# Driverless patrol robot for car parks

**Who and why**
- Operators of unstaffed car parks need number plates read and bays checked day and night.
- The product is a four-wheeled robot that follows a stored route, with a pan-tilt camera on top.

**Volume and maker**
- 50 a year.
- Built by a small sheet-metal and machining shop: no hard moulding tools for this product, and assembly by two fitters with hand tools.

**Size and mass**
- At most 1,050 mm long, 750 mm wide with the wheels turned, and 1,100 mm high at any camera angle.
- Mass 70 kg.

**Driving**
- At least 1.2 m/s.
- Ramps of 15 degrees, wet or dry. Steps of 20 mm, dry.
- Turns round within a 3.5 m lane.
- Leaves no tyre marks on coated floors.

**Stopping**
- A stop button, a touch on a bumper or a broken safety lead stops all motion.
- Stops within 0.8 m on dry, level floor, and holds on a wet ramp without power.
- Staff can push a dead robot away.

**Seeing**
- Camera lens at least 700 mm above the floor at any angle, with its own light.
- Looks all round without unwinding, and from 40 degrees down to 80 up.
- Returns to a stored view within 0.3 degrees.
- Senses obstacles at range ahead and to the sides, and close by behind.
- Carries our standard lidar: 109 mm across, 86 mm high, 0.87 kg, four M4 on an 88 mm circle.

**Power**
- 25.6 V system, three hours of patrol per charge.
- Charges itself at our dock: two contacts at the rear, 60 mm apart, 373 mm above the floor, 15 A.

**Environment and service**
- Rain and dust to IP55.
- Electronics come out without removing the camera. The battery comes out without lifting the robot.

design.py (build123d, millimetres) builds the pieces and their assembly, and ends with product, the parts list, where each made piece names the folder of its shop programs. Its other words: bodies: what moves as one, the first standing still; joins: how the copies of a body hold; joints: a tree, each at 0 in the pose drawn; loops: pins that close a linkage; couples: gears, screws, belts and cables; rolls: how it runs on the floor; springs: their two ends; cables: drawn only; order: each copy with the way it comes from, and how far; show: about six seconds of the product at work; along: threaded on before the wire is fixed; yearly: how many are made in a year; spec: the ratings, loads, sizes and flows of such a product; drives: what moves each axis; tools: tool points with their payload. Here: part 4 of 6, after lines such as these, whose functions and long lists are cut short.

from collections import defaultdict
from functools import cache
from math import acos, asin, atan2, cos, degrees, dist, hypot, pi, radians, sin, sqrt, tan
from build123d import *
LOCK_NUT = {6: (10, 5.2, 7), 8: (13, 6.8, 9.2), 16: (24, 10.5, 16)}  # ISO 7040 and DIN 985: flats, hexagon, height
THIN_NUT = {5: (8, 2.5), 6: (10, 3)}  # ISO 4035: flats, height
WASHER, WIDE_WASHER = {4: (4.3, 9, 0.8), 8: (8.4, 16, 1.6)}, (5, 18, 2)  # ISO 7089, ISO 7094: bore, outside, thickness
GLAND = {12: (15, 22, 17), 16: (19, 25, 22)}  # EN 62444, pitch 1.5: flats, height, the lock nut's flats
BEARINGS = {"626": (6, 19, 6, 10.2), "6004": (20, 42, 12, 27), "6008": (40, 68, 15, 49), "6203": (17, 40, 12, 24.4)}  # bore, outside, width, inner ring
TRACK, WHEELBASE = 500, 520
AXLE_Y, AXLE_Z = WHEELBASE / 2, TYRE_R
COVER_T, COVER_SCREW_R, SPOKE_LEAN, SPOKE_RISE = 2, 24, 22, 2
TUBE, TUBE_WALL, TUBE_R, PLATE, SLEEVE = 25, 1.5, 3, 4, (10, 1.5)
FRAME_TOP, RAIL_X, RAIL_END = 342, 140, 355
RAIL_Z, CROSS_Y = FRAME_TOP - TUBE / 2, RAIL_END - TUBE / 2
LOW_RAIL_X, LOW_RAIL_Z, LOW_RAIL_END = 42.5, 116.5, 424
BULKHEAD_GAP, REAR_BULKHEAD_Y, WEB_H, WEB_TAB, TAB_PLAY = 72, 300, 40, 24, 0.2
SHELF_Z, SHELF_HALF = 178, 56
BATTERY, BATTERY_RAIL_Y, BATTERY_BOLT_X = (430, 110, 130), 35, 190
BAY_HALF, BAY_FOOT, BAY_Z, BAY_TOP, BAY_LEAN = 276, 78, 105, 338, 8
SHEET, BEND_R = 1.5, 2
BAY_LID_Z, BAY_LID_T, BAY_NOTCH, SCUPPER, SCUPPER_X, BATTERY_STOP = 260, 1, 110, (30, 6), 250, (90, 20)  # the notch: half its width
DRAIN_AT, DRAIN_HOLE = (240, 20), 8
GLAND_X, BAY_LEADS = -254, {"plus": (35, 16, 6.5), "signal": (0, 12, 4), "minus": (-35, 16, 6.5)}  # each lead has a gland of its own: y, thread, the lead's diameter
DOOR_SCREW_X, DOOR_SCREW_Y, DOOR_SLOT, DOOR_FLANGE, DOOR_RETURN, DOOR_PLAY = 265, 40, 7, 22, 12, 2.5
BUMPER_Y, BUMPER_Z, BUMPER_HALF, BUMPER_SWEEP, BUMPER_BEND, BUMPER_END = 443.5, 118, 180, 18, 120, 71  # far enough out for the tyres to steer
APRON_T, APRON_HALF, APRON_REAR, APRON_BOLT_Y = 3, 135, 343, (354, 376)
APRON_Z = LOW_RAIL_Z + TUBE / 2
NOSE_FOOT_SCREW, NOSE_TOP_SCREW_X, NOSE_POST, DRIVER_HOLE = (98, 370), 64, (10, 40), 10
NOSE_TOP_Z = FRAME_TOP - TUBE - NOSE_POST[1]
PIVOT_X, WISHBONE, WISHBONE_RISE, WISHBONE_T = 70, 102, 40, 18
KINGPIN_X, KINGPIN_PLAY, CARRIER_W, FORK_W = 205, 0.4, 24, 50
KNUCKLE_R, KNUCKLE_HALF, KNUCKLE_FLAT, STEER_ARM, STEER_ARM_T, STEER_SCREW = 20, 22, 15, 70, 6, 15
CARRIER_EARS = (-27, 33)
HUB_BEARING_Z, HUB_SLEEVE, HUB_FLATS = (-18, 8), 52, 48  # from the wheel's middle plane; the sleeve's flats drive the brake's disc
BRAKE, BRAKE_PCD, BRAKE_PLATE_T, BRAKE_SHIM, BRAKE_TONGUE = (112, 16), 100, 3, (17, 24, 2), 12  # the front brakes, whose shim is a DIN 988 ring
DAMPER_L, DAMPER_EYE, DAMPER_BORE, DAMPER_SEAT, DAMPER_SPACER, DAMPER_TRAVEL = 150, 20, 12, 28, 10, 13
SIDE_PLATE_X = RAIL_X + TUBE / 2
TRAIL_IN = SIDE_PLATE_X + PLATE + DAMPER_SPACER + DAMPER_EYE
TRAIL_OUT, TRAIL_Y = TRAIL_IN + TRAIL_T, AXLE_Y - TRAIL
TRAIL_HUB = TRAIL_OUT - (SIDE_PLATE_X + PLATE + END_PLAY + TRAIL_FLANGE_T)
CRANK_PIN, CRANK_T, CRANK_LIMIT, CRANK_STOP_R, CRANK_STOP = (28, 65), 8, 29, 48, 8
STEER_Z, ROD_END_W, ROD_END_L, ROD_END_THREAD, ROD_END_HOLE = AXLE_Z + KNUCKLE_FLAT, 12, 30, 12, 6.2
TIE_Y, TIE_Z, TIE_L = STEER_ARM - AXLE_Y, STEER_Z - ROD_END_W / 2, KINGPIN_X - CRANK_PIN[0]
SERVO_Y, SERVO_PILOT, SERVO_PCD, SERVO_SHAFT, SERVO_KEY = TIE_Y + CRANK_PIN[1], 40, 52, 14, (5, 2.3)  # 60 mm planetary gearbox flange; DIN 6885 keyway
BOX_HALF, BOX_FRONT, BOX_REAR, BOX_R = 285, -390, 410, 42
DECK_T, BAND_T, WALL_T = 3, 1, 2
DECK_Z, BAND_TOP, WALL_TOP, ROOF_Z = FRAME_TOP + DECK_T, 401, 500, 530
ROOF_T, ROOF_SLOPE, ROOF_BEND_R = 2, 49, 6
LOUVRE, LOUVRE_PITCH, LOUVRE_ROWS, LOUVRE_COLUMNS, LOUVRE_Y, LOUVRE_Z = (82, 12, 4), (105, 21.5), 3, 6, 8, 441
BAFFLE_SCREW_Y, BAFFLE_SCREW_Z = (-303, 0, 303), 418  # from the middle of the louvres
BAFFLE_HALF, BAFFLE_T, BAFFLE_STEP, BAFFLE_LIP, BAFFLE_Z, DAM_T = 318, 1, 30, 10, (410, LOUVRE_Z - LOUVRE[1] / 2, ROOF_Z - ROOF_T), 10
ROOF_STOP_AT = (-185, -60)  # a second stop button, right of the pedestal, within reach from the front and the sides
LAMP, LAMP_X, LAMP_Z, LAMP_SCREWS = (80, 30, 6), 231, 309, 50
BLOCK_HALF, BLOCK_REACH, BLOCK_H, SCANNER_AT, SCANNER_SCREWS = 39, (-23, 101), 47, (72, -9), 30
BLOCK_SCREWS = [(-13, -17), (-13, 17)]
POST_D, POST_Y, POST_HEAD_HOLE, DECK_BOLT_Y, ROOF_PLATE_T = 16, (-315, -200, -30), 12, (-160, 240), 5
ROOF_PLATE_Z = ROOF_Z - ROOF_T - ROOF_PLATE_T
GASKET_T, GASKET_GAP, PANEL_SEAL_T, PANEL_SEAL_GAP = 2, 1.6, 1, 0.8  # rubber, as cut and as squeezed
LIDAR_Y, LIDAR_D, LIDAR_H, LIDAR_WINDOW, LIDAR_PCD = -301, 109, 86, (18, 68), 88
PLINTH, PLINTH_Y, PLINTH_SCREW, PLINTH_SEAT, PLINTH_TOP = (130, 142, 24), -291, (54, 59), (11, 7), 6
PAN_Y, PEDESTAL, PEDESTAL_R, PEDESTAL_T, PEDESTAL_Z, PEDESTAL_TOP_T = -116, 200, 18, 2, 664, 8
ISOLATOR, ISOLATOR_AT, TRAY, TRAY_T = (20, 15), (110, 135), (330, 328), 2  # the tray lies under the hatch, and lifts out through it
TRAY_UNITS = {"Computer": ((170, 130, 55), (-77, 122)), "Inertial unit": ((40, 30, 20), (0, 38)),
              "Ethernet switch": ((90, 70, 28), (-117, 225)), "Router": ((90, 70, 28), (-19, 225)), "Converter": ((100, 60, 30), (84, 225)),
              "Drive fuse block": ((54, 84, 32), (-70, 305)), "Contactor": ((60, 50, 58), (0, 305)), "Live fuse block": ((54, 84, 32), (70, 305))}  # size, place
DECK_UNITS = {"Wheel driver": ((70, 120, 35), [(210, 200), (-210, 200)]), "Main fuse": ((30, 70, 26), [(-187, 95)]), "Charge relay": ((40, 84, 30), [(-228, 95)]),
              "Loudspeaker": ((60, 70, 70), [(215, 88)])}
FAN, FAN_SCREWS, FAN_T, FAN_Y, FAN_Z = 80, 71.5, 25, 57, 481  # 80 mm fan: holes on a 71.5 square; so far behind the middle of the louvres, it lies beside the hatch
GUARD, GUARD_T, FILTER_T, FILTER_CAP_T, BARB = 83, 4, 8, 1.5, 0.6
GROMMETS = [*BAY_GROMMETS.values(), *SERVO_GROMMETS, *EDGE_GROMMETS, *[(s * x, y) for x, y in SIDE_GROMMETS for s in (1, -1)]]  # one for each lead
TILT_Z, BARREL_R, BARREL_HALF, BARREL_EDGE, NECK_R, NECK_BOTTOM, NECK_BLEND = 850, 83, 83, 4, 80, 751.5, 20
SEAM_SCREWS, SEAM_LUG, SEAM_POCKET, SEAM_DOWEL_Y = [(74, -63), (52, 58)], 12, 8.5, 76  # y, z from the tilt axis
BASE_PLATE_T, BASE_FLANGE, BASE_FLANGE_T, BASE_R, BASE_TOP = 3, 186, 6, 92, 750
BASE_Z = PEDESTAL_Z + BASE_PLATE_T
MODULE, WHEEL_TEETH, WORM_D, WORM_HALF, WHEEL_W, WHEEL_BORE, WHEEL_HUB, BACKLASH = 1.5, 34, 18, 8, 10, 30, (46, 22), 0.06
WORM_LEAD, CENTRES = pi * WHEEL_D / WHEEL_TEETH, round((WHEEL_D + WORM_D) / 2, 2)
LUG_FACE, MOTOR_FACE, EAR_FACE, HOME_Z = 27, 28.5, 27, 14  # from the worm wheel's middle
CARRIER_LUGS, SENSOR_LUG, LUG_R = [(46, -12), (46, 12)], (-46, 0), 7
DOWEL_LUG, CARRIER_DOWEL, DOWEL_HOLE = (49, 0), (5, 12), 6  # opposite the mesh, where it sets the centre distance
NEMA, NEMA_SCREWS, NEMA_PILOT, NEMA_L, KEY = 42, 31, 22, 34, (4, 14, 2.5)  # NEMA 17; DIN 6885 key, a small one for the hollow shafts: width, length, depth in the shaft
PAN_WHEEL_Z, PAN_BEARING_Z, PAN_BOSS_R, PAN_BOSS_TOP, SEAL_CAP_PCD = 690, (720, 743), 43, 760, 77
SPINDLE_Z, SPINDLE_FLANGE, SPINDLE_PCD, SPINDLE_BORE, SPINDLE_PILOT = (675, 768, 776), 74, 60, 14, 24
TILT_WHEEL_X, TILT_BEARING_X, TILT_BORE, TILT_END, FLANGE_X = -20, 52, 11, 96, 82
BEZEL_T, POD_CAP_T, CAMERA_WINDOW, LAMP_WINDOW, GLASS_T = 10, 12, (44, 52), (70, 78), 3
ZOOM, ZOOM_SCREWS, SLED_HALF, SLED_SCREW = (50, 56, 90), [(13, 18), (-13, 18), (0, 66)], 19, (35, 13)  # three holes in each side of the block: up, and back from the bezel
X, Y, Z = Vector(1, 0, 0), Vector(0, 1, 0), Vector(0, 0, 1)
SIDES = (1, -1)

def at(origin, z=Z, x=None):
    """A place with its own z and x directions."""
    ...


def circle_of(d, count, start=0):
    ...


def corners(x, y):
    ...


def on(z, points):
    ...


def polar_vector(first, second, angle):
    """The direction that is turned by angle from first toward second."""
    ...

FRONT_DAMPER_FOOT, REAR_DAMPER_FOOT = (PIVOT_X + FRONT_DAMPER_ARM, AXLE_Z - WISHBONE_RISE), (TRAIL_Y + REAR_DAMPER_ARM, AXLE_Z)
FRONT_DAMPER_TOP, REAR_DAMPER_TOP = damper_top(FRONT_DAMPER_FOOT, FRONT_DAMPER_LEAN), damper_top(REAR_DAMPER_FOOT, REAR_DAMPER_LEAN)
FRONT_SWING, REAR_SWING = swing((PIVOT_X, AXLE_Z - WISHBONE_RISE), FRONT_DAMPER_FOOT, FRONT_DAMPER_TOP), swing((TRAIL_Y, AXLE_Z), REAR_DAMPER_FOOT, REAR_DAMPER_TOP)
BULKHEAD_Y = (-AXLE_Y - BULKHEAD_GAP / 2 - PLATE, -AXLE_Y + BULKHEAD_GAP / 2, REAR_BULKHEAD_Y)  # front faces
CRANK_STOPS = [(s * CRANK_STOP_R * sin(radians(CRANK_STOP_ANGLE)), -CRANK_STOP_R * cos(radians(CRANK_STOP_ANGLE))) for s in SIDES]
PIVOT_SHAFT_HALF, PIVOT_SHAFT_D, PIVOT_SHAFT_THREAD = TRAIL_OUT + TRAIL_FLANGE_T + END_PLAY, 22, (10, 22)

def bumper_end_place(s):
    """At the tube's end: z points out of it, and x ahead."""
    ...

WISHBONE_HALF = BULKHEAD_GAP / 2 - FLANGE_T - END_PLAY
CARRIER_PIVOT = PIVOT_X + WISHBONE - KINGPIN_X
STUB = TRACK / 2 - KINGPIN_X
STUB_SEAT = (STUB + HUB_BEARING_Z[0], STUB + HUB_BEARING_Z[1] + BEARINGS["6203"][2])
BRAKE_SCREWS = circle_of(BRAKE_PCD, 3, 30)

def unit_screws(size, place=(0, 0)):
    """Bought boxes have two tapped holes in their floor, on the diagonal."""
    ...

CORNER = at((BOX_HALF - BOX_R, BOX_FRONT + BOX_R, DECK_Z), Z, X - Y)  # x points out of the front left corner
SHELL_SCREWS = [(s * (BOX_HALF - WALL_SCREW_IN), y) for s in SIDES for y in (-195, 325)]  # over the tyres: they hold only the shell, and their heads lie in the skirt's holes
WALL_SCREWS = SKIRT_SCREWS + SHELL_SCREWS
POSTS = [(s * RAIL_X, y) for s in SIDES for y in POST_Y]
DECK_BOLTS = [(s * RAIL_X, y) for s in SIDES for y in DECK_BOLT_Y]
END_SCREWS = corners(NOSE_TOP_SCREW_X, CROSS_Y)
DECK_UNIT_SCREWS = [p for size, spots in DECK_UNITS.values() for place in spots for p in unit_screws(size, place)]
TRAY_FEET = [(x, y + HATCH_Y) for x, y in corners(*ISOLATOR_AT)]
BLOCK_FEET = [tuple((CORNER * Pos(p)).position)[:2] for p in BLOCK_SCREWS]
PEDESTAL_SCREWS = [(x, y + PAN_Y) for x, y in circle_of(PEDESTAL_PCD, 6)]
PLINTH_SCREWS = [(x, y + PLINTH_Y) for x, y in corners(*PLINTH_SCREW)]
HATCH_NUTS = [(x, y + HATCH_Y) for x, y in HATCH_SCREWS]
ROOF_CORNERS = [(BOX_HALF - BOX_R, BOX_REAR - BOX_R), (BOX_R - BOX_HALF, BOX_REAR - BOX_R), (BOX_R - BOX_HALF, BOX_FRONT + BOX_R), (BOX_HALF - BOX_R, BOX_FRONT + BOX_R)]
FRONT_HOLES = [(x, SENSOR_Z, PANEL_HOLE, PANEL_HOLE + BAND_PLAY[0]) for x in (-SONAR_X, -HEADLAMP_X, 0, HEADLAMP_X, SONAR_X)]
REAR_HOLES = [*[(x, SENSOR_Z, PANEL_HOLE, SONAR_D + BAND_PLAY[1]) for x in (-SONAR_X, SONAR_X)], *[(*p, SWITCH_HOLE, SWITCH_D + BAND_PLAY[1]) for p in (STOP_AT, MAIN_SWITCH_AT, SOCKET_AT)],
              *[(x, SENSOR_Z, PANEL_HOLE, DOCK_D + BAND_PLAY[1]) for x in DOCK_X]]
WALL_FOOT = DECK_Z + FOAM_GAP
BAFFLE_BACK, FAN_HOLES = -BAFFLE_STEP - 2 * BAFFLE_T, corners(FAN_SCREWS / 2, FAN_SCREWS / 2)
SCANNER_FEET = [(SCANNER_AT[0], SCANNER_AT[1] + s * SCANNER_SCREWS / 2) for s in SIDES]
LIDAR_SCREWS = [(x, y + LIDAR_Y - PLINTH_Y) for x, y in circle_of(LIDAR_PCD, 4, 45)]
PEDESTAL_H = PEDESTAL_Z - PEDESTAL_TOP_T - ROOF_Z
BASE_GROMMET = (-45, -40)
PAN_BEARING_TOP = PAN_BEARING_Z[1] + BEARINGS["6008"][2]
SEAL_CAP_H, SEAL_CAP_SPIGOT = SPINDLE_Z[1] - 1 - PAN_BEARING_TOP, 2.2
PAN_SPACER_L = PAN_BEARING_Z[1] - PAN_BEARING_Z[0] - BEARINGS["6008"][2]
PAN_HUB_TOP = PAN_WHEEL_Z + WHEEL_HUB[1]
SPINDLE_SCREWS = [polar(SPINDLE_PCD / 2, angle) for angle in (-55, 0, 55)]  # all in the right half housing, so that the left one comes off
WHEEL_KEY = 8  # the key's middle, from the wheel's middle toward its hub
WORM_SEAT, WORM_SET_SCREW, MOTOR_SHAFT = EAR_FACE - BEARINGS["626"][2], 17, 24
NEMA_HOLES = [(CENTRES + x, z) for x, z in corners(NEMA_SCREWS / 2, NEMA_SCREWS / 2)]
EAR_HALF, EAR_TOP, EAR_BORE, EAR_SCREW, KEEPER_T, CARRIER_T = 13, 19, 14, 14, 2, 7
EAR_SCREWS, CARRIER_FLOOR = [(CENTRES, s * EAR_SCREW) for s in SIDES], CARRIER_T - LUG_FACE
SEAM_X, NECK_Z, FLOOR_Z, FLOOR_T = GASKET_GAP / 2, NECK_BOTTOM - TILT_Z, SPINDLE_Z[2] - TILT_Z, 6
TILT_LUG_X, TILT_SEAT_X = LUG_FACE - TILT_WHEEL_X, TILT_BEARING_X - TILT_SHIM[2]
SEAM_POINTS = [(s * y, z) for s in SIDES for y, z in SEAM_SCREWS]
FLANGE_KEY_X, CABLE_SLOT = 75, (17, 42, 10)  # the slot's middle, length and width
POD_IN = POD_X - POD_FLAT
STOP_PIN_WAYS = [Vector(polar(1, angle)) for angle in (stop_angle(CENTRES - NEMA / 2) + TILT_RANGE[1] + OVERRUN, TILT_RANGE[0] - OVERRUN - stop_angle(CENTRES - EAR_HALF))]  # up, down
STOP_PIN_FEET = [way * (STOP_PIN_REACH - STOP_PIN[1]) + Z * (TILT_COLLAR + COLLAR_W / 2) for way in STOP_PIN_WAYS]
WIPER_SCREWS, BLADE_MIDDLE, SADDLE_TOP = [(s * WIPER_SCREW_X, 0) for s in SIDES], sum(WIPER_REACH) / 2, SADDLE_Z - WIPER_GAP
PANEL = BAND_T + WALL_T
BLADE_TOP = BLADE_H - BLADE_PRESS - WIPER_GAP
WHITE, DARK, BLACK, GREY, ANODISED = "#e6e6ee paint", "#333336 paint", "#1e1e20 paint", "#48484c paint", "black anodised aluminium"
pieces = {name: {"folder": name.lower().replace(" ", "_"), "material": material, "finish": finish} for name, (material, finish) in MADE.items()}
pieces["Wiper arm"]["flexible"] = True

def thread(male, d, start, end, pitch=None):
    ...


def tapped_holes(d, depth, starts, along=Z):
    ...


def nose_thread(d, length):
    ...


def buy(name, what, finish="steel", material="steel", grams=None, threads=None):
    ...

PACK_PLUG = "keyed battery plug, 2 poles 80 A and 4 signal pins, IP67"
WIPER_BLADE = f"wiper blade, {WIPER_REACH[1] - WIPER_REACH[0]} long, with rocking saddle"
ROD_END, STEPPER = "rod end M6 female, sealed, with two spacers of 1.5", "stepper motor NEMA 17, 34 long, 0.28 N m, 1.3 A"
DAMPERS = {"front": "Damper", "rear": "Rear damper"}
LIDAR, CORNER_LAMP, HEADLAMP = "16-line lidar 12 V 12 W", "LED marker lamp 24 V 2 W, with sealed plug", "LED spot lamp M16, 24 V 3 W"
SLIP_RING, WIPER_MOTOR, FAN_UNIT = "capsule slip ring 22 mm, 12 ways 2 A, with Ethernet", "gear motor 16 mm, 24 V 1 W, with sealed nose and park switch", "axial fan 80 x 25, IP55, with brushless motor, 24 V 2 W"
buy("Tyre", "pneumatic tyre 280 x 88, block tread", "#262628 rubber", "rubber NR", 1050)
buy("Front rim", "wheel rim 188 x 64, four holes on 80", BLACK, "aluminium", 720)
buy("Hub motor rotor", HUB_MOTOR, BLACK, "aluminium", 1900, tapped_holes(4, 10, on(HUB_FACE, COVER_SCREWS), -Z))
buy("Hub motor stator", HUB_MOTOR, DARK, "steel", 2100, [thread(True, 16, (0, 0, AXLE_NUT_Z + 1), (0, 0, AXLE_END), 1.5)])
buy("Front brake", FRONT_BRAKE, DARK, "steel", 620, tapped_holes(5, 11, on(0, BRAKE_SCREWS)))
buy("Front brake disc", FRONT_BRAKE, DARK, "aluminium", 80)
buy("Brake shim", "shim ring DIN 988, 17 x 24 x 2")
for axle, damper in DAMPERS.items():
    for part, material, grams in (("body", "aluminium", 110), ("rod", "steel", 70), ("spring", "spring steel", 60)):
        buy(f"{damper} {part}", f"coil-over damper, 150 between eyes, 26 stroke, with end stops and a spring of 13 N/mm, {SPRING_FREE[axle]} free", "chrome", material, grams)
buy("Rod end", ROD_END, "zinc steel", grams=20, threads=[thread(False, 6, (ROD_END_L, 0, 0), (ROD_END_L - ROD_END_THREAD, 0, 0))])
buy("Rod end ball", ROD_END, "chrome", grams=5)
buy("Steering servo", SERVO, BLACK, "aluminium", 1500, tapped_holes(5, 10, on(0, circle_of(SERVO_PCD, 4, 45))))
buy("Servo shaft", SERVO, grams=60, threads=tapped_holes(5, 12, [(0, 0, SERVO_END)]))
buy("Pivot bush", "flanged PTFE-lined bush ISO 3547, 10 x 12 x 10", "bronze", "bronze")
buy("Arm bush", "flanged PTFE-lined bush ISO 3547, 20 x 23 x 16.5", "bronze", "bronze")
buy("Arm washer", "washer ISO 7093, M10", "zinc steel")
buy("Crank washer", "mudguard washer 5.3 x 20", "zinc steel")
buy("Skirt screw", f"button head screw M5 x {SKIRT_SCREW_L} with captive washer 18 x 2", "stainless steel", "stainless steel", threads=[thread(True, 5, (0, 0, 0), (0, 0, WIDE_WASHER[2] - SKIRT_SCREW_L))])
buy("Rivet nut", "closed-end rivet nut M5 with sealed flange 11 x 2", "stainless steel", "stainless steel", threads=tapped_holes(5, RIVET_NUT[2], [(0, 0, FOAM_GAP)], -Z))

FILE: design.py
buy("Nose post", "hexagon spacer M5 x 40, female at both ends", ANODISED, "aluminium", threads=tapped_holes(5, 15, [(0, 0, 0)]) + tapped_holes(5, 15, [(0, 0, NOSE_POST[1])], -Z))
buy("Shim ring", "shim ring DIN 988, 30 x 42 x 1.5")
buy("Wave washer", "wave washer for a 42 mm bearing bore, 3 high when free, 120 N at 1.5", material="spring steel")
pieces["Wave washer"]["flexible"] = True
buy("Skirt spacer", "spacer ring 5.3 x 12 x 3.2", "stainless steel", "stainless steel")
buy("Seam spacer", "spacer ring 4.3 x 7 x 1.6", "stainless steel", "stainless steel")
buy("Lid spacer", "spacer ring 3.2 x 5 x 1.6", "stainless steel", "stainless steel")
buy("Axle nut", "nylon-insert nut DIN 985, M16 x 1.5", "zinc steel", threads=[thread(False, 16, (0, 0, 0), (0, 0, LOCK_NUT[16][1]), 1.5)])
buy("Deck tape", "self-adhesive closed-cell foam tape 6 x 3", "black rubber", "foam")
buy("Block tape", "self-adhesive closed-cell foam tape 44 x 2", "black rubber", "foam")
buy("Tube plug", "rubber end cap for contact edge, with plug for tube 25 x 1.5", "#303034 rubber", "rubber EPDM")
buy("Contact edge", "safety contact edge 30 mm, IP67, with a chain of NC contacts 24 V 0.5 A, and lead", "#48484c rubber", "rubber EPDM")
buy("Corner edge", "safety contact edge of skinned foam 40 x 20, shaped to a U round a block 78 wide, IP65, with a chain of NC contacts 24 V 0.5 A, and lead", "#48484c rubber", "foam", 80)
# Its management cuts off the charge over 3.65 V a cell, under 0 and over 45 C, and the load under 2.5 V a cell, under -20 and over 60 C, and at a short circuit.
buy("Battery", "LiFePO4 battery 25.6 V 30 Ah with full BMS: cell balancing, thermistors, protection against over-voltage, under-voltage, heat, frost and short circuit, CAN and charge-enable contact",
    "#24406a plastic", "ABS", 7000, tapped_holes(6, 12, on(0, corners(BATTERY_BOLT_X, BATTERY_RAIL_Y))))
buy("Battery plug", PACK_PLUG, "black plastic", "PA6", 25)
buy("Plug contact", PACK_PLUG, "brass", "brass", 10)
for size in GLAND:
    buy(f"Gland M{size}", f"cable gland M{size} x 1.5 with sealing ring, IP68", "black plastic", "PA6", threads=[thread(True, size, (0, 0, 0), (0, 0, -8), 1.5)])
    buy(f"Gland nut M{size}", f"gland lock nut M{size} x 1.5", "black plastic", "PA6", threads=[thread(False, size, (0, 0, 0), (0, 0, 5), 1.5)])
buy("Drain valve", "duckbill drain valve for an 8 mm hole", "black rubber", "rubber EPDM")
for unit, what, finish, grams in [
        ("Computer", "fanless computer 12 V 40 W with CAN", DARK, 1300), ("Ethernet switch", "Ethernet switch, 5 ports, 12 V 3 W", "#2c4a78 paint", 220),
        ("Router", "mobile and Wi-Fi router with satellite receiver, 12 V 6 W", GREY, 240), ("Inertial unit", "inertial measuring unit, USB, 5 V 0.5 W", "#b03020 paint", 40),
        ("Converter", "DC converter 24 V to 12 V, 120 W", "aluminium", 300), ("Wheel driver", "brushless motor driver 24 V, 15 A, 30 A peak, CAN", BLACK, 330),
        ("Live fuse block", "blade fuse block with return bar, and fuses of 7.5 and 7.5 A", "black plastic", 150),
        ("Drive fuse block", "blade fuse block with return bar, and fuses of 25, 25 and 10 A", "black plastic", 150),
        ("Contactor", "contactor 80 A, coil 24 V 4 W, with precharge stage and mirror contact", "black plastic", 280),
        ("Charge relay", "charging relay 24 V 20 A for two inlets, with reverse blocking, enable input and signal contact", "black plastic", 120),
        ("Main fuse", "two-way fuse holder with fuses of 60 and 20 A", "black plastic", 80), ("Loudspeaker", "weatherproof active loudspeaker 12 V 10 W", "black plastic", 220)]:
    buy(unit, what, finish, "aluminium", grams, tapped_holes(4, 8, on(0, unit_screws({**TRAY_UNITS, **DECK_UNITS}[unit][0]))))
buy("Isolator", "vibration isolator 20 x 15, M5 both ends", "black rubber", "rubber NR", 14, tapped_holes(5, 6.8, [(0, 0, 0)]) + tapped_holes(5, 6.8, [(0, 0, ISOLATOR[1])], -Z))
buy("Fan", FAN_UNIT, "black plastic", "PBT-GF30", 75)
buy("Fan guard", "guard for an 80 mm fan", "black plastic", "ABS")
buy("Filter mat", "filter mat 83 x 83 x 8, class G4", "white plastic", "felt", 2)
buy("Filter cap", "snap-on filter retainer for an 80 mm fan guard", "black plastic", "PP")
buy("Fan wheel", FAN_UNIT, "black plastic", "PBT-GF30", 25)
buy("Grommet", "membrane grommet 22 x 16, for 3 mm sheet, IP67", "black rubber", "rubber EPDM")
buy("Headlamp", HEADLAMP, DARK, "aluminium", 25, nose_thread(16, 26))
buy("Headlamp lens", HEADLAMP, "#fff4d8 plastic", "PC", 1)
buy("Sonar", "ultrasonic sensor M16, 24 V 0.3 W, 0 to 10 V out", "#55555a plastic", "PBT-GF30", 20, nose_thread(16, 24))
buy("Front camera", "fisheye camera M16, USB, 5 V 1 W", "#202028 plastic", "aluminium", 25, nose_thread(16, 24))
buy("Stop button", "emergency stop button 22 mm, two NC contacts 6 A", "#c8201c plastic", "PA6", 60, nose_thread(22, 20))
buy("Main switch", "battery main switch 22 mm, 100 A", "black plastic", "PA6", 90, nose_thread(22, 20))
buy("Charge socket", "charging socket 22 mm, 2 poles 15 A, with cap", "black plastic", "PA6", 35, nose_thread(22, 20))
for part, finish, material, grams, threads in (("contact", "black plastic", "PA6", 25, nose_thread(16, 24)), ("pad", "brass", "brass", 30, None)):
    buy(f"Dock {part}", "insulated charging contact M16 with 30 mm pad, 25 A", finish, material, grams, threads)
buy("Antenna", "satellite, mobile and Wi-Fi roof antenna", "#202022 plastic", "ASA", 160, nose_thread(16, 16))
buy("Panel seal M16", "flat seal 16 x 22 x 1", "black rubber", "rubber EPDM")
buy("Panel seal M22", "flat seal 22 x 30 x 1", "black rubber", "rubber EPDM")
buy("Panel nut M16", "slotted ring nut M16 x 1", "black plastic", "PA6", 2, [thread(False, 16, (0, 0, 0), (0, 0, 5), 1)])
buy("Panel nut M22", "slotted ring nut M22 x 1", "black plastic", "PA6", 3, [thread(False, 22, (0, 0, 0), (0, 0, 5), 1)])
buy("Corner lamp", CORNER_LAMP, "#77777c plastic", "PC", 25, tapped_holes(4, LAMP[2] - 1.2, [(s * LAMP_SCREWS / 2, 0, 0) for s in SIDES]))
buy("Corner lamp lens", CORNER_LAMP, "#fffcf4 plastic", "PC", 5)
buy("Plane scanner", "2D laser scanner, USB, 5 V 2 W", "#26262a plastic", "PC", 110, tapped_holes(3, 7, [(0, s * SCANNER_SCREWS / 2, 0) for s in SIDES]))
buy("Lidar", LIDAR, "#7e8298 paint", "aluminium", 830, tapped_holes(4, 8, on(0, circle_of(LIDAR_PCD, 4, 45))))
buy("Lidar window", LIDAR, "#384888 plastic", "PC", 40)
buy("Stepper", STEPPER, BLACK, grams=160, threads=tapped_holes(3, 5, on(0, corners(NEMA_SCREWS / 2, NEMA_SCREWS / 2))))
buy("Stepper rotor", STEPPER, grams=60)
buy("Home switch", "reflective optical switch 3.3 V 20 mA", "black plastic", "PC", 4)
buy("Home flag", "self-adhesive matt black foil 10 x 0.2", "black plastic", "PET")
buy("Slip ring", SLIP_RING, "black plastic", "PC", 30)
buy("Slip ring rotor", SLIP_RING, "brass", "PC", 8)
buy("Slip ring coupling", "slit rubber sleeve 8 x 14 x 9", "black rubber", "rubber NBR")
buy("Pan seal", "radial shaft seal 48 x 62 x 7", "black rubber", "rubber NBR")
buy("Tilt seal", "radial shaft seal 30 x 42 x 7", "black rubber", "rubber NBR")
buy("Key", "parallel key DIN 6885 A 4 x 4 x 14")
buy("Spindle nut", "slotted lock nut KM6, M30 x 1.5", threads=[thread(False, 30, (0, 0, 0), (0, 0, 7), 1.5)])
buy("Shaft nut", "slotted lock nut KM4, M20 x 1", threads=[thread(False, 20, (0, 0, 0), (0, 0, 6), 1)])
buy("Pod plug", "sealing plug 25", "#e6e6ee plastic", "silicone")
buy("Zoom block", "zoom camera block 30x with network encoder, 12 V 5 W", "#3a3c44 plastic", "PC", 300,
    [hole for s in SIDES for hole in tapped_holes(3, 6, [(s * ZOOM[0] / 2, up, -back) for up, back in ZOOM_SCREWS], -s * X)])
buy("Camera window", "coated glass disc 51.6 x 3", "clear", "glass")
buy("Lamp window", "toughened glass disc 77.6 x 3", "clear", "glass")
buy("Lens", "LED collimator 22 mm with holder", "#e8e4f0 plastic", "acrylic")
buy("Board spacer", "aluminium spacer 3.2 x 6 x 8", "aluminium", "aluminium")
buy("Wiper motor", WIPER_MOTOR, grams=35, threads=[thread(True, 10, (0, 0, 0), (0, 0, BEZEL_T), 0.75)])
buy("Wiper shaft", WIPER_MOTOR, "stainless steel", "stainless steel", 2)
buy("Wiper blade", WIPER_BLADE, "black rubber", "rubber EPDM")
buy("Blade holder", WIPER_BLADE, "black plastic", "PA6-GF30", threads=tapped_holes(3, SADDLE_TOP - BLADE_TOP, [(BLADE_MIDDLE, 0, SADDLE_TOP)], -Z))
buy("Desiccant", "silica gel bag 5 g, self-adhesive", "white plastic", "fabric", 5)
for name, what in {"Dowel": "ISO2338 4x12", "Carrier dowel": "ISO2338 5x12", "Stop pin": "ISO2338 5x20", "Standoff": "STANDOFF M3x10", "Insert": "INSERT M5x8", "Washer M4": "ISO7089 M4", "Washer M8": "ISO7089 M8"}.items():
    pieces[name] = {"bought": what}
for size in BEARINGS:
    for part in ("inner", "outer"):
        pieces[f"Bearing {size} {part}"] = {"bought": f"BEARING {size}"} if size != "6008" else {"bought": "ball bearing 6008-2RS", "finish": "steel", "material": "steel"}
for length in (50, 60, 80):
    buy(f"Shoulder screw 10x{length}", f"shoulder screw ISO 7379 10 x {length}, M8, stainless A4", "stainless steel", "stainless steel", threads=[thread(True, 8, (0, 0, -length), (0, 0, -length - 13))])

# ================================================================ where each copy sits, what it moves with, and the order of assembly
places, bodies, joins, order = defaultdict(list), defaultdict(list, frame=[]), [], []
joints, loops, couples, springs, drives, stops, wheels = [], [], [], [], [], [], []


def rounded(vector):
    return [round(v, 3) + 0.0 for v in Vector(vector)]


def copy_of(name, body, place):
    places[name].append(place)
    bodies[body].append(f"{name}-{len(places[name])}")
    return bodies[body][-1]


def put(steps, copies, way=None, travel=60, path=None, **more):
    """One step of assembly: the copies come in from way, or along path."""
    move = {"path": [rounded(p) for p in path]} if path else {"from": rounded(way), "travel": travel} if steps else {}
    steps.append({"put": copies, **move, **more})


def fit(steps, name, body, spots, way=None, travel=60, path=None, join=None):
    """Places copies of a piece. Unless told otherwise, each comes in along its own z. join: (kind, the copies that hold it)."""
    batches, copies = defaultdict(list), []
    for place in spots if isinstance(spots, list) else [spots]:
        copies.append(copy_of(name, body, place))
        batches[tuple(rounded(way or Plane(place).z_dir))].append(copies[-1])
    for direction, batch in batches.items():
        put(steps, batch, direction, travel, path)
    joins.extend([copy, other, join[0]] for copy in copies for other in (join[1:] if join else ()))
    return copies if isinstance(spots, list) else copies[0]


def fit_unit(steps, parts, place, way=None, travel=60, path=None):
    """The parts of one bought unit, as (name, body), go in together."""
    copies = [copy_of(name, body, place) for name, body in parts]
    put(steps, copies, way or Plane(place).z_dir, travel, path)
    return copies


def fit_group(steps, name, group, way=None, travel=200, path=None, **more):
    order.append({"group": name, "steps": group})
    put(steps, ["@" + name], way, travel, path, **more)


def screws(steps, kind, d, length, body, points, way=Z, frame=Location(), travel=None):
    name = f"{kind} screw M{d}x{length}"
    pieces[name] = {"bought": f"{dict(Cap='ISO4762', Button='ISO7380', Sunk='ISO10642', Set='ISO4026')[kind]} M{d}x{length}", "finish": "stainless steel", "material": "stainless steel"}
    return fit(steps, name, body, [frame * at(p, way) for p in points], travel=travel or length + 4)


def nuts(steps, kind, d, body, points, way=Z, frame=Location(), **how):
    name = f"{kind} nut M{d}"
    pieces[name] = {"bought": f"{dict(Lock='ISO7040', Thin='ISO4035', Clinch='CLINCH')[kind]} M{d}"}
    return fit(steps, name, body, [frame * at(p, way) for p in points], **{"travel": 14, **how})


def bearing(steps, size, outer, inner, place, way=None, travel=40, seat="press"):
    """outer: (body, the copy that it sits in); inner: the body that turns in it; seat: what holds the outer ring, None if it floats. Gives the inner ring."""
    rings = fit_unit(steps, [(f"Bearing {size} outer", outer[0]), (f"Bearing {size} inner", inner)], place, way, travel)
    if seat:
        joins.append([rings[0], outer[1], seat])
    return rings[1]


def hinge(name, parent, body, point, axis, limits=None, **more):
    joints.append({"name": name, "type": "hinge", "on": parent, "moves": body, "at": rounded(point), "axis": rounded(axis), **({"range": limits} if limits else {}), **more})


# All screws are stainless, the shoulder screws A4 and the others A2-70. Screws and nuts that have no nylon insert are set in thread locker, those through deck, wall and plinth have sealant under their heads, and the pivots' bare holes are greased; none is listed
SEALANT = "glue"  # a film of flange sealant between two screwed faces, which part again with their screws
main = []

# ---------------------------------------------------------------- welded frame
ENDS = [Location(), Rot(0, 0, 180)]  # front, rear
rear_bay = fit(main, "Bay half", "frame", ENDS[0])
front_bay = fit(main, "Bay half", "frame", ENDS[1], -Y, join=("weld", rear_bay))
low_rails = []
for end, s, bay in zip(ENDS, (-1, 1), (front_bay, rear_bay)):
    fit(main, "Battery rail", "frame", Pos(0, s * BATTERY_RAIL_Y, BAY_Z + SHEET), X, 520, join=("weld", bay))
    low_rails.append(fit(main, "Lower rail", "frame", [end * Pos(k * LOW_RAIL_X, 0, LOW_RAIL_Z) for k in SIDES], s * Y, join=("weld", bay)))
fit(main, "Battery stop", "frame", ENDS[1] * at((BATTERY[0] / 2, 0, BAY_Z + SHEET), X), travel=80, join=("weld", front_bay, rear_bay))
fit(main, "Bay lid", "frame", Pos(0, 0, BAY_LID_Z), X, 560, join=("weld", front_bay, rear_bay))
fit(main, "Pivot shaft", "frame", at((0, TRAIL_Y, AXLE_Z), X), Z, 260, join=("weld", *low_rails[1]))
shelf = fit(main, "Servo shelf", "frame", Pos(0, SERVO_Y, SHELF_Z), -Y, join=("weld", front_bay))
bulkheads = [fit(main, "Bulkhead", "frame", at((0, y + PLATE, 0), -Y), Y * (1 if y > 0 else -1), 200, join=("weld", *low_rails[y > 0])) for y in BULKHEAD_Y[1:]]
webs = fit(main, "Bulkhead web", "frame", [at((s * PIVOT_X, -AXLE_Y, AXLE_Z), X, Y) for s in SIDES], -Y, join=("weld", bulkheads[0]))
bulkheads.append(fit(main, "Bulkhead", "frame", at((0, BULKHEAD_Y[0] + PLATE, 0), -Y), -Y, 200, join=("weld", *low_rails[0], *webs)))
joins.append([shelf, bulkheads[0], "weld"])
rails = fit(main, "Upper rail", "frame", [Pos(s * RAIL_X, 0, RAIL_Z) for s in SIDES], join=("weld", front_bay, rear_bay, *bulkheads))
cross_tubes = fit(main, "Cross tube", "frame", [Location((0, s * CROSS_Y, RAIL_Z), (0, 0, 90)) for s in SIDES], join=("weld", *rails))
for k, s in enumerate(SIDES):
    fit(main, "Crush sleeve", "frame", [Pos(s * RAIL_X, y, FRAME_TOP - TUBE) for y in DECK_BOLT_Y], travel=30, join=("weld", rails[k]))
    fit(main, "Crush sleeve", "frame", [Pos(side * NOSE_TOP_SCREW_X, s * CROSS_Y, FRAME_TOP - TUBE) for side in SIDES], travel=30, join=("weld", cross_tubes[k]))
    for end, pair in zip(ENDS, low_rails):
        fit(main, "Crush sleeve", "frame", [end * Pos(s * LOW_RAIL_X, -y, APRON_Z - TUBE) for y in APRON_BOLT_Y], travel=30, join=("weld", pair[k]))
for s, rail in zip(SIDES, rails):
    fit(main, "Side plate", "frame", at((s * (SIDE_PLATE_X + PLATE / 2) - PLATE / 2, 0, 0), X), s * X, 140, join=("weld", rail, rear_bay, "Pivot shaft-1"))
for s, bay in zip(SIDES, (rear_bay, front_bay)):
    for k in SIDES:
        nuts(main, "Clinch", 4, "frame", [(k * DOOR_SCREW_X, s * DOOR_SCREW_Y, BAY_Z + SHEET)], path=[Z * 8, k * X * 40], join=("press", bay))
fit(main, "Drain valve", "frame", [end * Pos(*DRAIN_AT, BAY_Z + SHEET) for end in ENDS], -Z, 10)
for y, size, _ in BAY_LEADS.values():
    fit(main, f"Gland M{size}", "frame", Pos(GLAND_X, y, BAY_LID_Z + BAY_LID_T), travel=12)
    fit(main, f"Gland nut M{size}", "frame", at((GLAND_X, y, BAY_LID_Z), -Z), travel=12)

# ---------------------------------------------------------------- steering drive
SERVO_AT = Pos(0, SERVO_Y, SHELF_Z + PLATE)
servo = fit_unit(main, [("Steering servo", "frame"), ("Servo shaft", "steering crank")], SERVO_AT, travel=200)
screws(main, "Cap", 5, 12, "frame", on(-PLATE, circle_of(SERVO_PCD, 4, 45)), -Z, SERVO_AT)
fit(main, "Steering crank", "steering crank", Pos(0, SERVO_Y, STEER_Z), path=[-Z * 10, X * 260])
fit(main, "Crank washer", "steering crank", at((0, SERVO_Y, STEER_Z), -Z))
screws(main, "Cap", 5, 12, "steering crank", [(0, SERVO_Y, STEER_Z - 1.5)], -Z)
screws(main, "Cap", CRANK_STOP, 25, "frame", on(0, CRANK_STOPS), Z, SERVO_AT)
nuts(main, "Lock", CRANK_STOP, "frame", on(-PLATE, CRANK_STOPS), -Z, SERVO_AT, travel=24)
hinge("steering", "frame", "steering crank", (0, SERVO_Y, STEER_Z), -Z, [-CRANK_LIMIT, CRANK_LIMIT])
drives.append({"joint": "steering", "by": servo, "rated": 14, "peak": 20, "speed": 60})


# ---------------------------------------------------------------- suspension
def coil_over(name, arm, top, foot, pin):
    """A damper with its spring, from the frame down to an arm. It comes in along its pins."""
    axis, damper = (top - foot).normalized(), DAMPERS[name.split()[0]]
    place = at(top, axis, pin.cross(axis))
    spring = copy_of(damper + " spring", name + " damper", place * Pos(0, 0, DAMPER_SEAT - DAMPER_L))
    put(main, [copy_of(damper + " body", name + " damper", place), copy_of(damper + " rod", name + " damper rod", place), spring], pin, 100)
    hinge(name + " damper eye", "frame", name + " damper", top, pin, [-4, 4])
    joints.append({"name": name + " damper", "type": "slide", "on": name + " damper", "moves": name + " damper rod", "at": rounded(foot), "axis": rounded(axis), "range": [-DAMPER_TRAVEL, DAMPER_TRAVEL]})
    loops.append({"between": [name + " damper rod", arm], "at": rounded(foot), "axis": rounded(pin)})
    springs.append({"copy": spring, "from": [name + " damper", rounded(top - axis * DAMPER_SEAT)], "to": [name + " damper rod", rounded(foot + axis * DAMPER_SEAT)]})


def shoulder_bolt(steps, length, body, point, way):
    """A pivot: the screw from way, and its lock nut against the shoulder."""
    fit(steps, f"Shoulder screw 10x{length}", body, at(point, way), travel=length + 16)
    nuts(steps, "Lock", 8, body, [Vector(point) - way * length], -way)


def damper_bolt(length, body, eye, way, nut=False):
    """A damper's eye: sleeve, washer and screw from way. At the frame, a lock nut behind spacer and plate."""
    seat, mouth = eye - way * DAMPER_EYE / 2, eye + way * DAMPER_EYE / 2
    fit(main, "Damper sleeve", body, at(seat, way), travel=DAMPER_EYE + 4)
    fit(main, "Washer M8", body, at(mouth, way), travel=10)
    screws(main, "Cap", 8, length, body, [mouth + way * WASHER[8][2]], way)
    if nut:
        nuts(main, "Lock", 8, body, [seat - way * (DAMPER_SPACER + PLATE)], -way, travel=18)


def wheel_place(s, y):
    return at((s * TRACK / 2, y, AXLE_Z), s * X, polar_vector(Z, Y * s, SPOKE_LEAN))


HANDS = list(zip(SIDES, ("left", "right")))
for s, hand in HANDS:
    corner, carrier_body, knuckle_body, wheel = f"front {hand}", f"{hand} carrier", f"{hand} knuckle", f"front {hand} wheel"
    kingpin = Vector(s * KINGPIN_X, -AXLE_Y, AXLE_Z)
    levels = {f"{hand} lower wishbone": -WISHBONE_RISE, f"{hand} upper wishbone": WISHBONE_RISE}
    for body, rise in levels.items():
        pivot, group = Vector(s * PIVOT_X, -AXLE_Y, AXLE_Z + rise), []
        arm = fit(group, "Wishbone", body, at(pivot, s * Z, s * X))
        fit(group, "Pivot bush", body, [at(pivot + k * Y * WISHBONE_HALF, k * Y) for k in SIDES], travel=15, join=("press", arm))
        fit_group(main, body, group, s * X)
        shoulder_bolt(main, 80, "frame", pivot - Y * (BULKHEAD_GAP / 2 + PLATE), -Y)
        hinge(body, "frame", body, pivot, -s * Y, FRONT_SWING)
    knuckle_group, group = [], []
    knuckle = fit(knuckle_group, "Knuckle", knuckle_body, at(kingpin, s * X, s * Y))
    arm = fit(knuckle_group, "Steering arm", knuckle_body, Pos(kingpin + Z * KNUCKLE_FLAT))
    screws(knuckle_group, "Sunk", 5, 16, knuckle_body, [kingpin + (k * STEER_SCREW, 0, KNUCKLE_FLAT + STEER_ARM_T) for k in SIDES])
    fit(knuckle_group, "Pivot bush", knuckle_body, [Pos(kingpin + Z * (KNUCKLE_FLAT + STEER_ARM_T)), at(kingpin - Z * KNUCKLE_FLAT, -Z)], travel=15, join=("press", knuckle))
    carrier = fit(group, "Kingpin carrier", carrier_body, at(kingpin, -s * Y, s * X))
    fit(group, "Pivot bush", carrier_body, [at(kingpin + (s * CARRIER_PIVOT, k * CARRIER_W / 2, rise), k * Y) for k in SIDES for rise in levels.values()], travel=15, join=("press", carrier))
    fit_group(group, knuckle_body, knuckle_group, s * X, 60)
    shoulder_bolt(group, 60, carrier_body, kingpin + Z * CARRIER_EARS[1], Z)
    fit_group(main, carrier_body, group, s * X, 140)
    for body, rise in levels.items():
        shoulder_bolt(main, FORK_W, body, kingpin + (s * CARRIER_PIVOT, -FORK_W / 2, rise), -Y)
    lower, upper = levels
    hinge(carrier_body, lower, carrier_body, kingpin + (s * CARRIER_PIVOT, 0, -WISHBONE_RISE), s * Y, FRONT_SWING)
    loops.append({"between": [upper, carrier_body], "at": rounded(kingpin + (s * CARRIER_PIVOT, 0, WISHBONE_RISE)), "axis": [0, 1, 0]})
    hinge(f"{hand} kingpin", carrier_body, knuckle_body, kingpin, s * Z, [-22, 30])

    tie, group = f"{hand} tie rod", []
    eyes = [at((s * CRANK_PIN[0], TIE_Y, TIE_Z), Z, s * X), at((s * KINGPIN_X, TIE_Y, TIE_Z), Z, -s * X)]
    fit(group, "Tie rod", tie, at((s * (KINGPIN_X - TIE_L / 2), TIE_Y, TIE_Z), X))
    for eye, body in zip(eyes, ("steering crank", knuckle_body)):
        nuts(group, "Thin", 6, tie, [(ROD_END_L + THIN_NUT[6][1], 0, 0)], -X, eye, travel=18)
        fit_unit(group, [("Rod end", tie), ("Rod end ball", body)], eye, -Plane(eye).x_dir, 20)
    fit_group(main, tie, group, s * X, 300)
    for eye, body, t in zip(eyes, ("steering crank", knuckle_body), (CRANK_T, STEER_ARM_T)):
        nuts(main, "Lock", 6, body, [(0, 0, -ROD_END_W / 2)], -Z, eye, path=[-Z * 2, s * X * 280])
        screws(main, "Cap", 6, 30, body, [(0, 0, ROD_END_W / 2 + t)], Z, eye)
    joints.append({"name": tie, "type": "ball", "on": "steering crank", "moves": tie, "at": rounded(eyes[0].position), "axis": [0, 0, 1], "range": {"tilt": [-7, 7], "lean": [-7, 7], "turn": [-35, 35]}})
    loops.append({"between": [tie, knuckle_body], "type": "ball", "at": rounded(eyes[1].position), "axis": [0, 0, 1]})

    face = BULKHEAD_Y[0]
    top, foot = (Vector(s * x, face - DAMPER_SPACER - DAMPER_EYE / 2, z) for x, z in (FRONT_DAMPER_TOP, FRONT_DAMPER_FOOT))
    for point, body in ((top, "frame"), (foot, lower)):
        fit(main, "Damper spacer", body, at((point.X, face, point.Z), -Y), travel=100)
    coil_over(corner, lower, top, foot, -Y)
    damper_bolt(50, "frame", top, -Y, nut=True)
    damper_bolt(45, lower, foot, -Y)

    place, stub_root, group = wheel_place(s, -AXLE_Y), at(kingpin + s * X * KNUCKLE_HALF, s * X, s * Y), []
    seat = stub_root * Pos(0, 0, BRAKE_PLATE_T)
    fit(group, "Brake plate", knuckle_body, stub_root)
    brake = [copy_of("Front brake", knuckle_body, seat), copy_of("Front brake disc", wheel, place * Pos(0, 0, KNUCKLE_HALF + BRAKE_PLATE_T - STUB))]
    put(group, brake, s * X)
    screws(group, "Cap", 5, 12, knuckle_body, on(0, BRAKE_SCREWS), -Z, stub_root)
    fit_group(main, f"{hand} brake", group, s * X, 80)
    fit(main, "Brake shim", knuckle_body, seat)
    group = []
    hub = fit(group, "Front hub", wheel, place)
    rings = [bearing(group, "6203", (wheel, hub), knuckle_body, place * Pos(0, 0, HUB_BEARING_Z[0]), -s * X)]
    fit(group, "Hub spacer", knuckle_body, place * Pos(0, 0, HUB_BEARING_Z[0] + BEARINGS["6203"][2]))
    rings.append(bearing(group, "6203", (wheel, hub), knuckle_body, place * Pos(0, 0, HUB_BEARING_Z[1])))
    fit_group(main, f"{hand} hub", group, s * X, 70)
    fit(main, "Axle nut", knuckle_body, place * Pos(0, 0, STUB_SEAT[1] - STUB), travel=24)
    hinge(wheel, knuckle_body, wheel, place.position, X, holds_by=brake)

    corner, body, group = f"rear {hand}", f"{hand} trailing arm", []
    pivot = Vector(s * TRAIL_OUT, TRAIL_Y, AXLE_Z)
    arm = fit(group, "Trailing arm", body, at(pivot, -s * X, Y))
    fit(group, "Arm bush", body, [at(pivot, s * X), at(pivot - s * X * TRAIL_HUB, -s * X)], travel=20, join=("press", arm))
    top, foot = (Vector(s * (TRAIL_IN - DAMPER_EYE / 2), y, z) for y, z in (REAR_DAMPER_TOP, REAR_DAMPER_FOOT))
    fit(main, "Damper spacer", "frame", at((s * (SIDE_PLATE_X + PLATE), top.Y, top.Z), s * X), travel=140)
    coil_over(corner, body, top, foot, s * X)
    damper_bolt(50, "frame", top, s * X, nut=True)
    fit_group(main, body, group, s * X, 140)
    fit(main, "Arm washer", "frame", at((s * PIVOT_SHAFT_HALF, TRAIL_Y, AXLE_Z), s * X))
    screws(main, "Cap", 10, 20, "frame", [(s * (PIVOT_SHAFT_HALF + 2.5), TRAIL_Y, AXLE_Z)], s * X)
    damper_bolt(35, body, foot, -s * X)
    hinge(body, "frame", body, pivot, X, REAR_SWING)

# ---------------------------------------------------------------- bumpers
for end, name, way in zip(ENDS, ("front", "rear"), (-Y, Y)):
    place, group = end * Pos(0, -BUMPER_Y, BUMPER_Z), []
    tube = fit(group, "Bumper tube", "frame", place)
    fit(group, "Bumper plate", "frame", end * Pos(0, 0, APRON_Z), join=("weld", tube))
    fit(group, "Contact edge", "frame", place, way, 40, join=("glue", tube))
    fit(group, "Tube plug", "frame", [place * bumper_end_place(s) for s in SIDES], travel=20, join=("press", tube))
    fit_group(main, name + " bumper", group, way, 140)
    bolts = [(s * LOW_RAIL_X, -y) for s in SIDES for y in APRON_BOLT_Y]
    screws(main, "Cap", 6, 40, "frame", on(APRON_Z + APRON_T, bolts), Z, end)
    nuts(main, "Lock", 6, "frame", on(APRON_Z - TUBE, bolts), -Z, end)

# ---------------------------------------------------------------- deck and electronics
deck_group = []
deck = fit(deck_group, "Deck", "frame", Pos(0, 0, FRAME_TOP))
fit(deck_group, "Deck tape", "frame", Pos(0, 0, DECK_Z), travel=10, join=("glue", deck))
fit(deck_group, "Grommet", "frame", [Pos(p) for p in on(DECK_Z, GROMMETS)], travel=10)
for unit, (size, spots) in DECK_UNITS.items():
    fit(deck_group, unit, "frame", [Pos(p) for p in on(DECK_Z, spots)], join=(SEALANT, deck) if unit == "Loudspeaker" else None)
screws(deck_group, "Button", 4, 10, "frame", on(FRAME_TOP, DECK_UNIT_SCREWS), -Z)
fit(deck_group, "Isolator", "frame", [Pos(p) for p in on(DECK_Z, TRAY_FEET)])
screws(deck_group, "Button", 5, 8, "frame", on(FRAME_TOP, TRAY_FEET), -Z)
fit(deck_group, "Post", "frame", [Pos(p) for p in on(DECK_Z, POSTS)])
screws(deck_group, "Button", 6, 16, "frame", on(FRAME_TOP, POSTS), -Z)
group = []
corner_block = fit(group, "Corner block", "frame", CORNER, join=(SEALANT, deck))
fit(group, "Insert", "frame", [CORNER * at(p, -Z) for p in on(0, BLOCK_SCREWS)], travel=12, join=("press", corner_block))  # melted in
fit(group, "Block tape", "frame", CORNER, join=("glue", corner_block))
fit(group, "Plane scanner", "frame", CORNER * Pos(*SCANNER_AT, BLOCK_H), join=(SEALANT, corner_block))
screws(group, "Cap", 3, 12, "frame", on(BLOCK_H - 7, SCANNER_FEET), -Z, CORNER)
fit(group, "Corner edge", "frame", CORNER, Plane(CORNER).x_dir, join=("glue", corner_block))
fit_group(deck_group, "scanner", group, Z)
screws(deck_group, "Button", 5, 10, "frame", on(FRAME_TOP, BLOCK_FEET), -Z)
fit_group(main, "deck", deck_group, Z)
screws(main, "Cap", 5, 40, "frame", on(DECK_Z, END_SCREWS))
for end, way in zip(ENDS, (-Y, Y)):
    fit(main, "Nose post", "frame", [end * Pos(s * NOSE_TOP_SCREW_X, -CROSS_Y, NOSE_TOP_Z) for s in SIDES], path=[-Z * 14, way * 25, -Z * 30, way * 120])
screws(main, "Cap", 6, 40, "frame", on(DECK_Z, DECK_BOLTS))
nuts(main, "Lock", 6, "frame", on(FRAME_TOP - TUBE, DECK_BOLTS), -Z, travel=240)
group = []
plate = fit(group, "Roof plate", "frame", Pos(0, 0, ROOF_PLATE_Z))
nuts(group, "Clinch", 6, "frame", on(ROOF_PLATE_Z, PEDESTAL_SCREWS), -Z, join=("press", plate))
nuts(group, "Clinch", 5, "frame", on(ROOF_PLATE_Z, PLINTH_SCREWS), -Z, join=("press", plate))
fit_group(main, "roof plate", group, Z)
screws(main, "Sunk", 5, 16, "frame", on(ROOF_PLATE_Z + ROOF_PLATE_T, POSTS))

# ---------------------------------------------------------------- shell, lidar, pedestal
group = []
wall = fit(group, "Shell wall", "frame", Location())
foot = fit(group, "Wall foot", "frame", Pos(0, 0, WALL_FOOT), -Z, 20, join=("weld", wall))
roof = fit(group, "Roof", "frame", Location(), join=("weld", wall))
fit(group, "Roof corner", "frame", [Location((*p, ROOF_Z - ROOF_T), (0, 0, 90 * k)) for k, p in enumerate(ROOF_CORNERS)], join=("weld", wall, roof))
fit(group, "Rivet nut", "frame", [at(p, -Z) for p in on(WALL_FOOT, WALL_SCREWS)], travel=20, join=("crimp", foot))
fit(group, "Rivet nut", "frame", [Pos(p) for p in on(ROOF_Z, HATCH_NUTS)], travel=20, join=("crimp", roof))

fit(group, "Band", "frame", Location(), -Z, 80, join=("glue", wall))  # the adhesive also fills its seam
front, rear = ([at((x, y, z), way) for x, z, *_ in spots] for spots, y, way in ((FRONT_HOLES, BOX_FRONT, -Y), (REAR_HOLES, BOX_REAR - BAND_T, Y)))
switches, ON_SEAL = [*rear[2:5], Pos(*ROOF_STOP_AT, ROOF_Z)], Pos(0, 0, PANEL_SEAL_GAP)
for name, spots in (("Panel seal M16", front + rear[:2] + rear[5:]), ("Panel seal M22", switches)):
    fit(group, name, "frame", [place * Pos(0, 0, PANEL_SEAL_GAP / 2) for place in spots], travel=10)
fit(group, "Sonar", "frame", [place * ON_SEAL for place in (front[0], front[4], *rear[:2])])
fit(group, "Front camera", "frame", front[2] * ON_SEAL)
for place in (front[1] * ON_SEAL, front[3] * ON_SEAL):
    joins.append([*fit_unit(group, [("Headlamp", "frame"), ("Headlamp lens", "frame")], place), "glue"])
for place in rear[5:]:
    joins.append([*fit_unit(group, [("Dock contact", "frame"), ("Dock pad", "frame")], place * ON_SEAL), "glue"])
for name, place in zip(("Stop button", "Main switch", "Charge socket", "Stop button"), switches):
    fit(group, name, "frame", place * ON_SEAL)
fit(group, "Panel nut M16", "frame", [place * at((0, 0, -t), -Z) for spots, t in ((front, PANEL), (rear[:2] + rear[5:], WALL_T)) for place in spots], travel=30)
fit(group, "Panel nut M22", "frame", [place * at((0, 0, -t), -Z) for spots, t in ((switches[:3], WALL_T), (switches[3:], ROOF_T)) for place in spots], travel=45)
# The left fan draws air in. The right one is turned round, and drives it out: some 15 m3/h, which keeps 90 W at about 9 K over the air outside.
filters = []
for (s, hand), name, way_round in zip(HANDS, ("Rain baffle", "Right rain baffle"), (Location(), at((0, 0, FAN_T), -Z))):
    place, baffle_group = at((s * (BOX_HALF - PANEL), LOUVRE_Y, 0), Z, s * X), []
    baffle = fit(baffle_group, name, "frame", place, join=(SEALANT, wall, roof))
    fit(baffle_group, "Baffle dam", "frame", [place * at((0, k * (BAFFLE_HALF - DAM_T / 2), 0), -Y) for k in SIDES], s * X, join=("glue", baffle))
    nuts(baffle_group, "Clinch", 3, "frame", [(-BAFFLE_T, y, BAFFLE_SCREW_Z) for y in BAFFLE_SCREW_Y], -X, place, join=("press", baffle))
    nuts(baffle_group, "Clinch", 4, "frame", [(BAFFLE_BACK + BAFFLE_T, s * FAN_Y + y, FAN_Z + z) for y, z in FAN_HOLES], X, place, join=("press", baffle))
    seat = place * at((BAFFLE_BACK, s * FAN_Y, FAN_Z), -X)
    fan = fit_unit(baffle_group, [("Fan", "frame"), ("Fan wheel", f"{hand} fan")], seat * way_round, -s * X)
    filters.append((seat * Pos(0, 0, FAN_T), fit(baffle_group, "Fan guard", "frame", seat * Pos(0, 0, FAN_T))))
    screws(baffle_group, "Sunk", 4, 35, "frame", on(FAN_T + GUARD_T, FAN_HOLES), Z, seat)
    fit_group(group, f"{hand} baffle", baffle_group, path=[-s * X * 2, -Z * 18, -s * X * 30, -Z * 200])
    screws(group, "Button", 3, 6, "frame", [(WALL_T, y, BAFFLE_SCREW_Z) for y in BAFFLE_SCREW_Y], X, place)
    hinge(f"{hand} fan", "frame", f"{hand} fan", seat.position, Plane(seat * way_round).z_dir)
    drives.append({"joint": f"{hand} fan", "by": fan, "rated": 0.003, "peak": 0.005, "speed": 18000})
fit_group(main, "shell", group, Z, 220)
screws(main, "Button", 5, 16, "frame", on(FRAME_TOP, SHELL_SCREWS), -Z, travel=280)
group, PLINTH_AT = [], Pos(0, PLINTH_Y, ROOF_Z)
plinth = fit(group, "Lidar plinth", "frame", PLINTH_AT, join=(SEALANT, roof))
lidar = fit_unit(group, [("Lidar", "frame"), ("Lidar window", "frame")], Pos(0, LIDAR_Y, ROOF_Z + PLINTH[2]))
joins.append([lidar[0], plinth, SEALANT])
screws(group, "Cap", 4, 12, "frame", on(PLINTH[2] - PLINTH_TOP, LIDAR_SCREWS), -Z, PLINTH_AT)
fit_group(main, "lidar", group, Z)
screws(main, "Cap", 5, 30, "frame", on(ROOF_Z + PLINTH[2] - PLINTH_SEAT[1], PLINTH_SCREWS))
group = []
wall = fit(group, "Pedestal wall", "frame", Pos(0, PAN_Y, ROOF_Z))
joins.append([fit(group, "Pedestal foot", "frame", Pos(0, PAN_Y, ROOF_Z), -Z, join=("weld", wall)), roof, SEALANT])
pedestal_top = fit(group, "Pedestal top", "frame", Pos(0, PAN_Y, ROOF_Z + PEDESTAL_H), join=("weld", wall))
fit_group(main, "pedestal", group, Z)
screws(main, "Cap", 6, 20, "frame", on(ROOF_Z + ROOF_PLATE_T, PEDESTAL_SCREWS))


# ---------------------------------------------------------------- head
def worm_wheel(steps, name, body, frame):
    """The keyed wheel of an axis comes onto its shaft along the frame's z."""
    group = []
    fit(steps, "Key", body, frame * at((WHEEL_BORE / 2 - KEY[2], 0, -WHEEL_KEY), X, Z), travel=10)
    wheel = fit(group, "Worm wheel", body, frame)
    fit(group, "Home flag", body, frame, Plane(frame).y_dir, 30, join=("glue", wheel))
    screws(group, "Set", 4, 6, body, [(0, WHEEL_BORE / 2 + 6, -HOME_Z)], Y, frame)
    fit_group(steps, name + " wheel", group, Plane(frame).z_dir * (1 if name == "pan" else -1), 110)
    return wheel


def worm_drive(steps, name, body, casting, frame, wheel, speed):
    """Stepper, worm and carrier are built aside, slid sideways into mesh, and dowelled there: 0.06 of backlash is 0.13 degrees at the camera."""
    group, rotor, plane = [], name + " worm", Plane(frame)
    axis = frame * at((CENTRES, 0, 0), Y, -X)
    carrier = fit(group, "Worm carrier", body, frame)
    bearing(group, "626", (body, carrier), rotor, axis * Pos(0, 0, -EAR_FACE), -plane.y_dir, 12)
    fit(group, "Bearing keeper", body, frame * at((CENTRES, -EAR_FACE, 0), -Y), travel=10)
    screws(group, "Button", 4, 8, body, [(x, -EAR_FACE - KEEPER_T, z) for x, z in EAR_SCREWS], -Y, frame)
    worm = fit(group, "Worm", rotor, axis, travel=70)
    nuts(group, "Thin", 5, rotor, [(0, 0, -EAR_FACE)], -Z, axis)
    motor = fit_unit(group, [("Stepper", body), ("Stepper rotor", rotor)], axis * Pos(0, 0, MOTOR_FACE), travel=30)
    screws(group, "Cap", 3, 8, body, [(x, MOTOR_FACE - 4, z) for x, z in NEMA_HOLES], -Y, frame)
    screws(group, "Set", 3, 4, rotor, [(0, 6, WORM_SET_SCREW)], Y, axis)
    fit_group(steps, name + " drive", group, path=[plane.x_dir * (2 * MODULE + 0.2), plane.z_dir * 170])
    fit(steps, "Carrier dowel", body, frame * Pos(*DOWEL_LUG, CARRIER_FLOOR - CARRIER_DOWEL[1]), travel=170, join=("press", carrier, casting))
    screws(steps, "Cap", 4, 14, body, on(CARRIER_FLOOR, CARRIER_LUGS), Z, frame)
    fit(steps, "Home switch", body, frame, path=[plane.x_dir * -3, plane.z_dir * 170])
    screws(steps, "Cap", 4, 10, body, on(3 - LUG_FACE, [SENSOR_LUG]), Z, frame)
    hinge(rotor, body, rotor, axis.position, plane.y_dir)
    couples.append({"follows": rotor, "drive": name, "ratio": WHEEL_TEETH, "between": [worm, wheel]})
    drives.append({"joint": name, "by": motor, "rated": 2.5, "peak": 3.5, "speed": speed})  # the worm passes on 45%, and locks itself


CROSSING = Vector(0, PAN_Y, TILT_Z)
LEFT_HALF, RIGHT_HALF = Pos(CROSSING), Location(CROSSING, (0, 0, 180))
TILT_FRAME, PAN_FRAME, BASE_AT = at(CROSSING + X * TILT_WHEEL_X, X, -Y), at((0, PAN_Y, PAN_WHEEL_Z), -Z, X), Pos(0, PAN_Y, BASE_Z)
HEAD_BOARD_AT = at(CROSSING + X * TILT_LUG_X, -X, Y)
housing, group, flanges = [], [], {}


def shaft_end(steps, s, half):
    """What follows the bearing at one end of the tilt shaft."""
    fit(steps, "Key", "pods", at(CROSSING + (s * FLANGE_KEY_X, KEY[2] - 10, 0), -Y, X), path=[-Y * 3, s * X * 40])
    fit(steps, "Tilt seal", "pan housing", at(CROSSING + s * X * (BARREL_HALF - 10), s * X), travel=30, join=("press", half))
    flanges[s] = fit(steps, "Pod flange", "pods", at(CROSSING + s * X * POD_IN, s * X, -Y), travel=40)
    fit(steps, "Shaft nut", "pods", at(CROSSING + s * X * POD_IN, s * X), travel=15)


right_half = fit(housing, "Housing half", "pan housing", RIGHT_HALF)
fit(housing, "Shim ring", "pan housing", at(CROSSING - X * TILT_SEAT_X, -X))
bearing(housing, "6004", ("pan housing", right_half), "pods", at(CROSSING - X * TILT_BEARING_X, -X), seat="glue")  # retaining compound: this bearing locates the shaft
shaft = fit(group, "Tilt shaft", "pods", SHAFT_AT := at(CROSSING, X, -Y))
fit(group, "Stop pin", "pods", [SHAFT_AT * at(foot, way) for foot, way in zip(STOP_PIN_FEET, STOP_PIN_WAYS)], travel=12, join=("press", shaft))
wheel = worm_wheel(group, "tilt", "pods", TILT_FRAME)
fit_group(housing, "tilt shaft", group, X, 120)
worm_drive(housing, "tilt", "pan housing", right_half, TILT_FRAME, wheel, 40)
shaft_end(housing, -1, right_half)
fit(housing, "Dowel", "pan housing", [at(CROSSING + (-6, s * SEAM_DOWEL_Y, 0), X) for s in SIDES], join=("press", right_half))
fit(housing, "Housing gasket", "pan housing", at(CROSSING, X, Y), travel=110)
fit(housing, "Seam spacer", "pan housing", [at(CROSSING + (-SEAM_X, y, z), X) for y, z in SEAM_POINTS], travel=10, join=(SEALANT, right_half))
SPINDLE_AT = Pos(0, PAN_Y, SPINDLE_Z[2])
spindle = fit(housing, "Pan spindle", "pan housing", SPINDLE_AT, -Z, 40, join=(SEALANT, right_half))
screws(housing, "Sunk", 4, 14, "pan housing", [(-x, y, SPINDLE_Z[1] - SPINDLE_Z[2]) for x, y in SPINDLE_SCREWS], -Z, SPINDLE_AT)

head, group = [], []
base = fit(head, "Head base", "frame", BASE_AT)
bearing(head, "6008", ("frame", base), "pan housing", Pos(0, PAN_Y, PAN_BEARING_Z[0]), travel=50)
fit(head, "Outer spacer", "frame", Pos(0, PAN_Y, PAN_BEARING_Z[1] - PAN_SPACER_L))
fit(head, "Inner spacer", "pan housing", Pos(0, PAN_Y, PAN_BEARING_Z[1] - PAN_SPACER_L))
bearing(head, "6008", ("frame", base), "pan housing", Pos(0, PAN_Y, PAN_BEARING_Z[1]))
cap = fit(head, "Seal cap", "frame", Pos(0, PAN_Y, PAN_BEARING_TOP), join=(SEALANT, base))
screws(head, "Cap", 3, 10, "frame", on(SEAL_CAP_H - 3.3, circle_of(SEAL_CAP_PCD, 4, 45)), Z, Pos(0, PAN_Y, PAN_BEARING_TOP))
fit(head, "Pan seal", "frame", Pos(0, PAN_Y, PAN_BEARING_TOP + SEAL_CAP_H - 7), join=("press", cap))
fit_group(head, "turning housing", housing, Z, 110)
fit(head, "Inner spacer", "pan housing", Pos(0, PAN_Y, PAN_HUB_TOP), -Z)
wheel = worm_wheel(head, "pan", "pan housing", PAN_FRAME)
fit(head, "Spindle nut", "pan housing", PAN_FRAME * Pos(0, 0, WHEEL_W / 2), travel=30)
worm_drive(head, "pan", "frame", base, PAN_FRAME, wheel, 60)
PLATE_AT = Pos(0, PAN_Y, PEDESTAL_Z)
fit(group, "Base plate", "frame", PLATE_AT, join=(SEALANT, base, pedestal_top))
fit(group, "Grommet", "frame", PLATE_AT * Pos(*BASE_GROMMET, BASE_PLATE_T), travel=10)
slip_ring = fit_unit(group, [("Slip ring", "frame"), ("Slip ring rotor", "pan housing")], PLATE_AT, -Z)
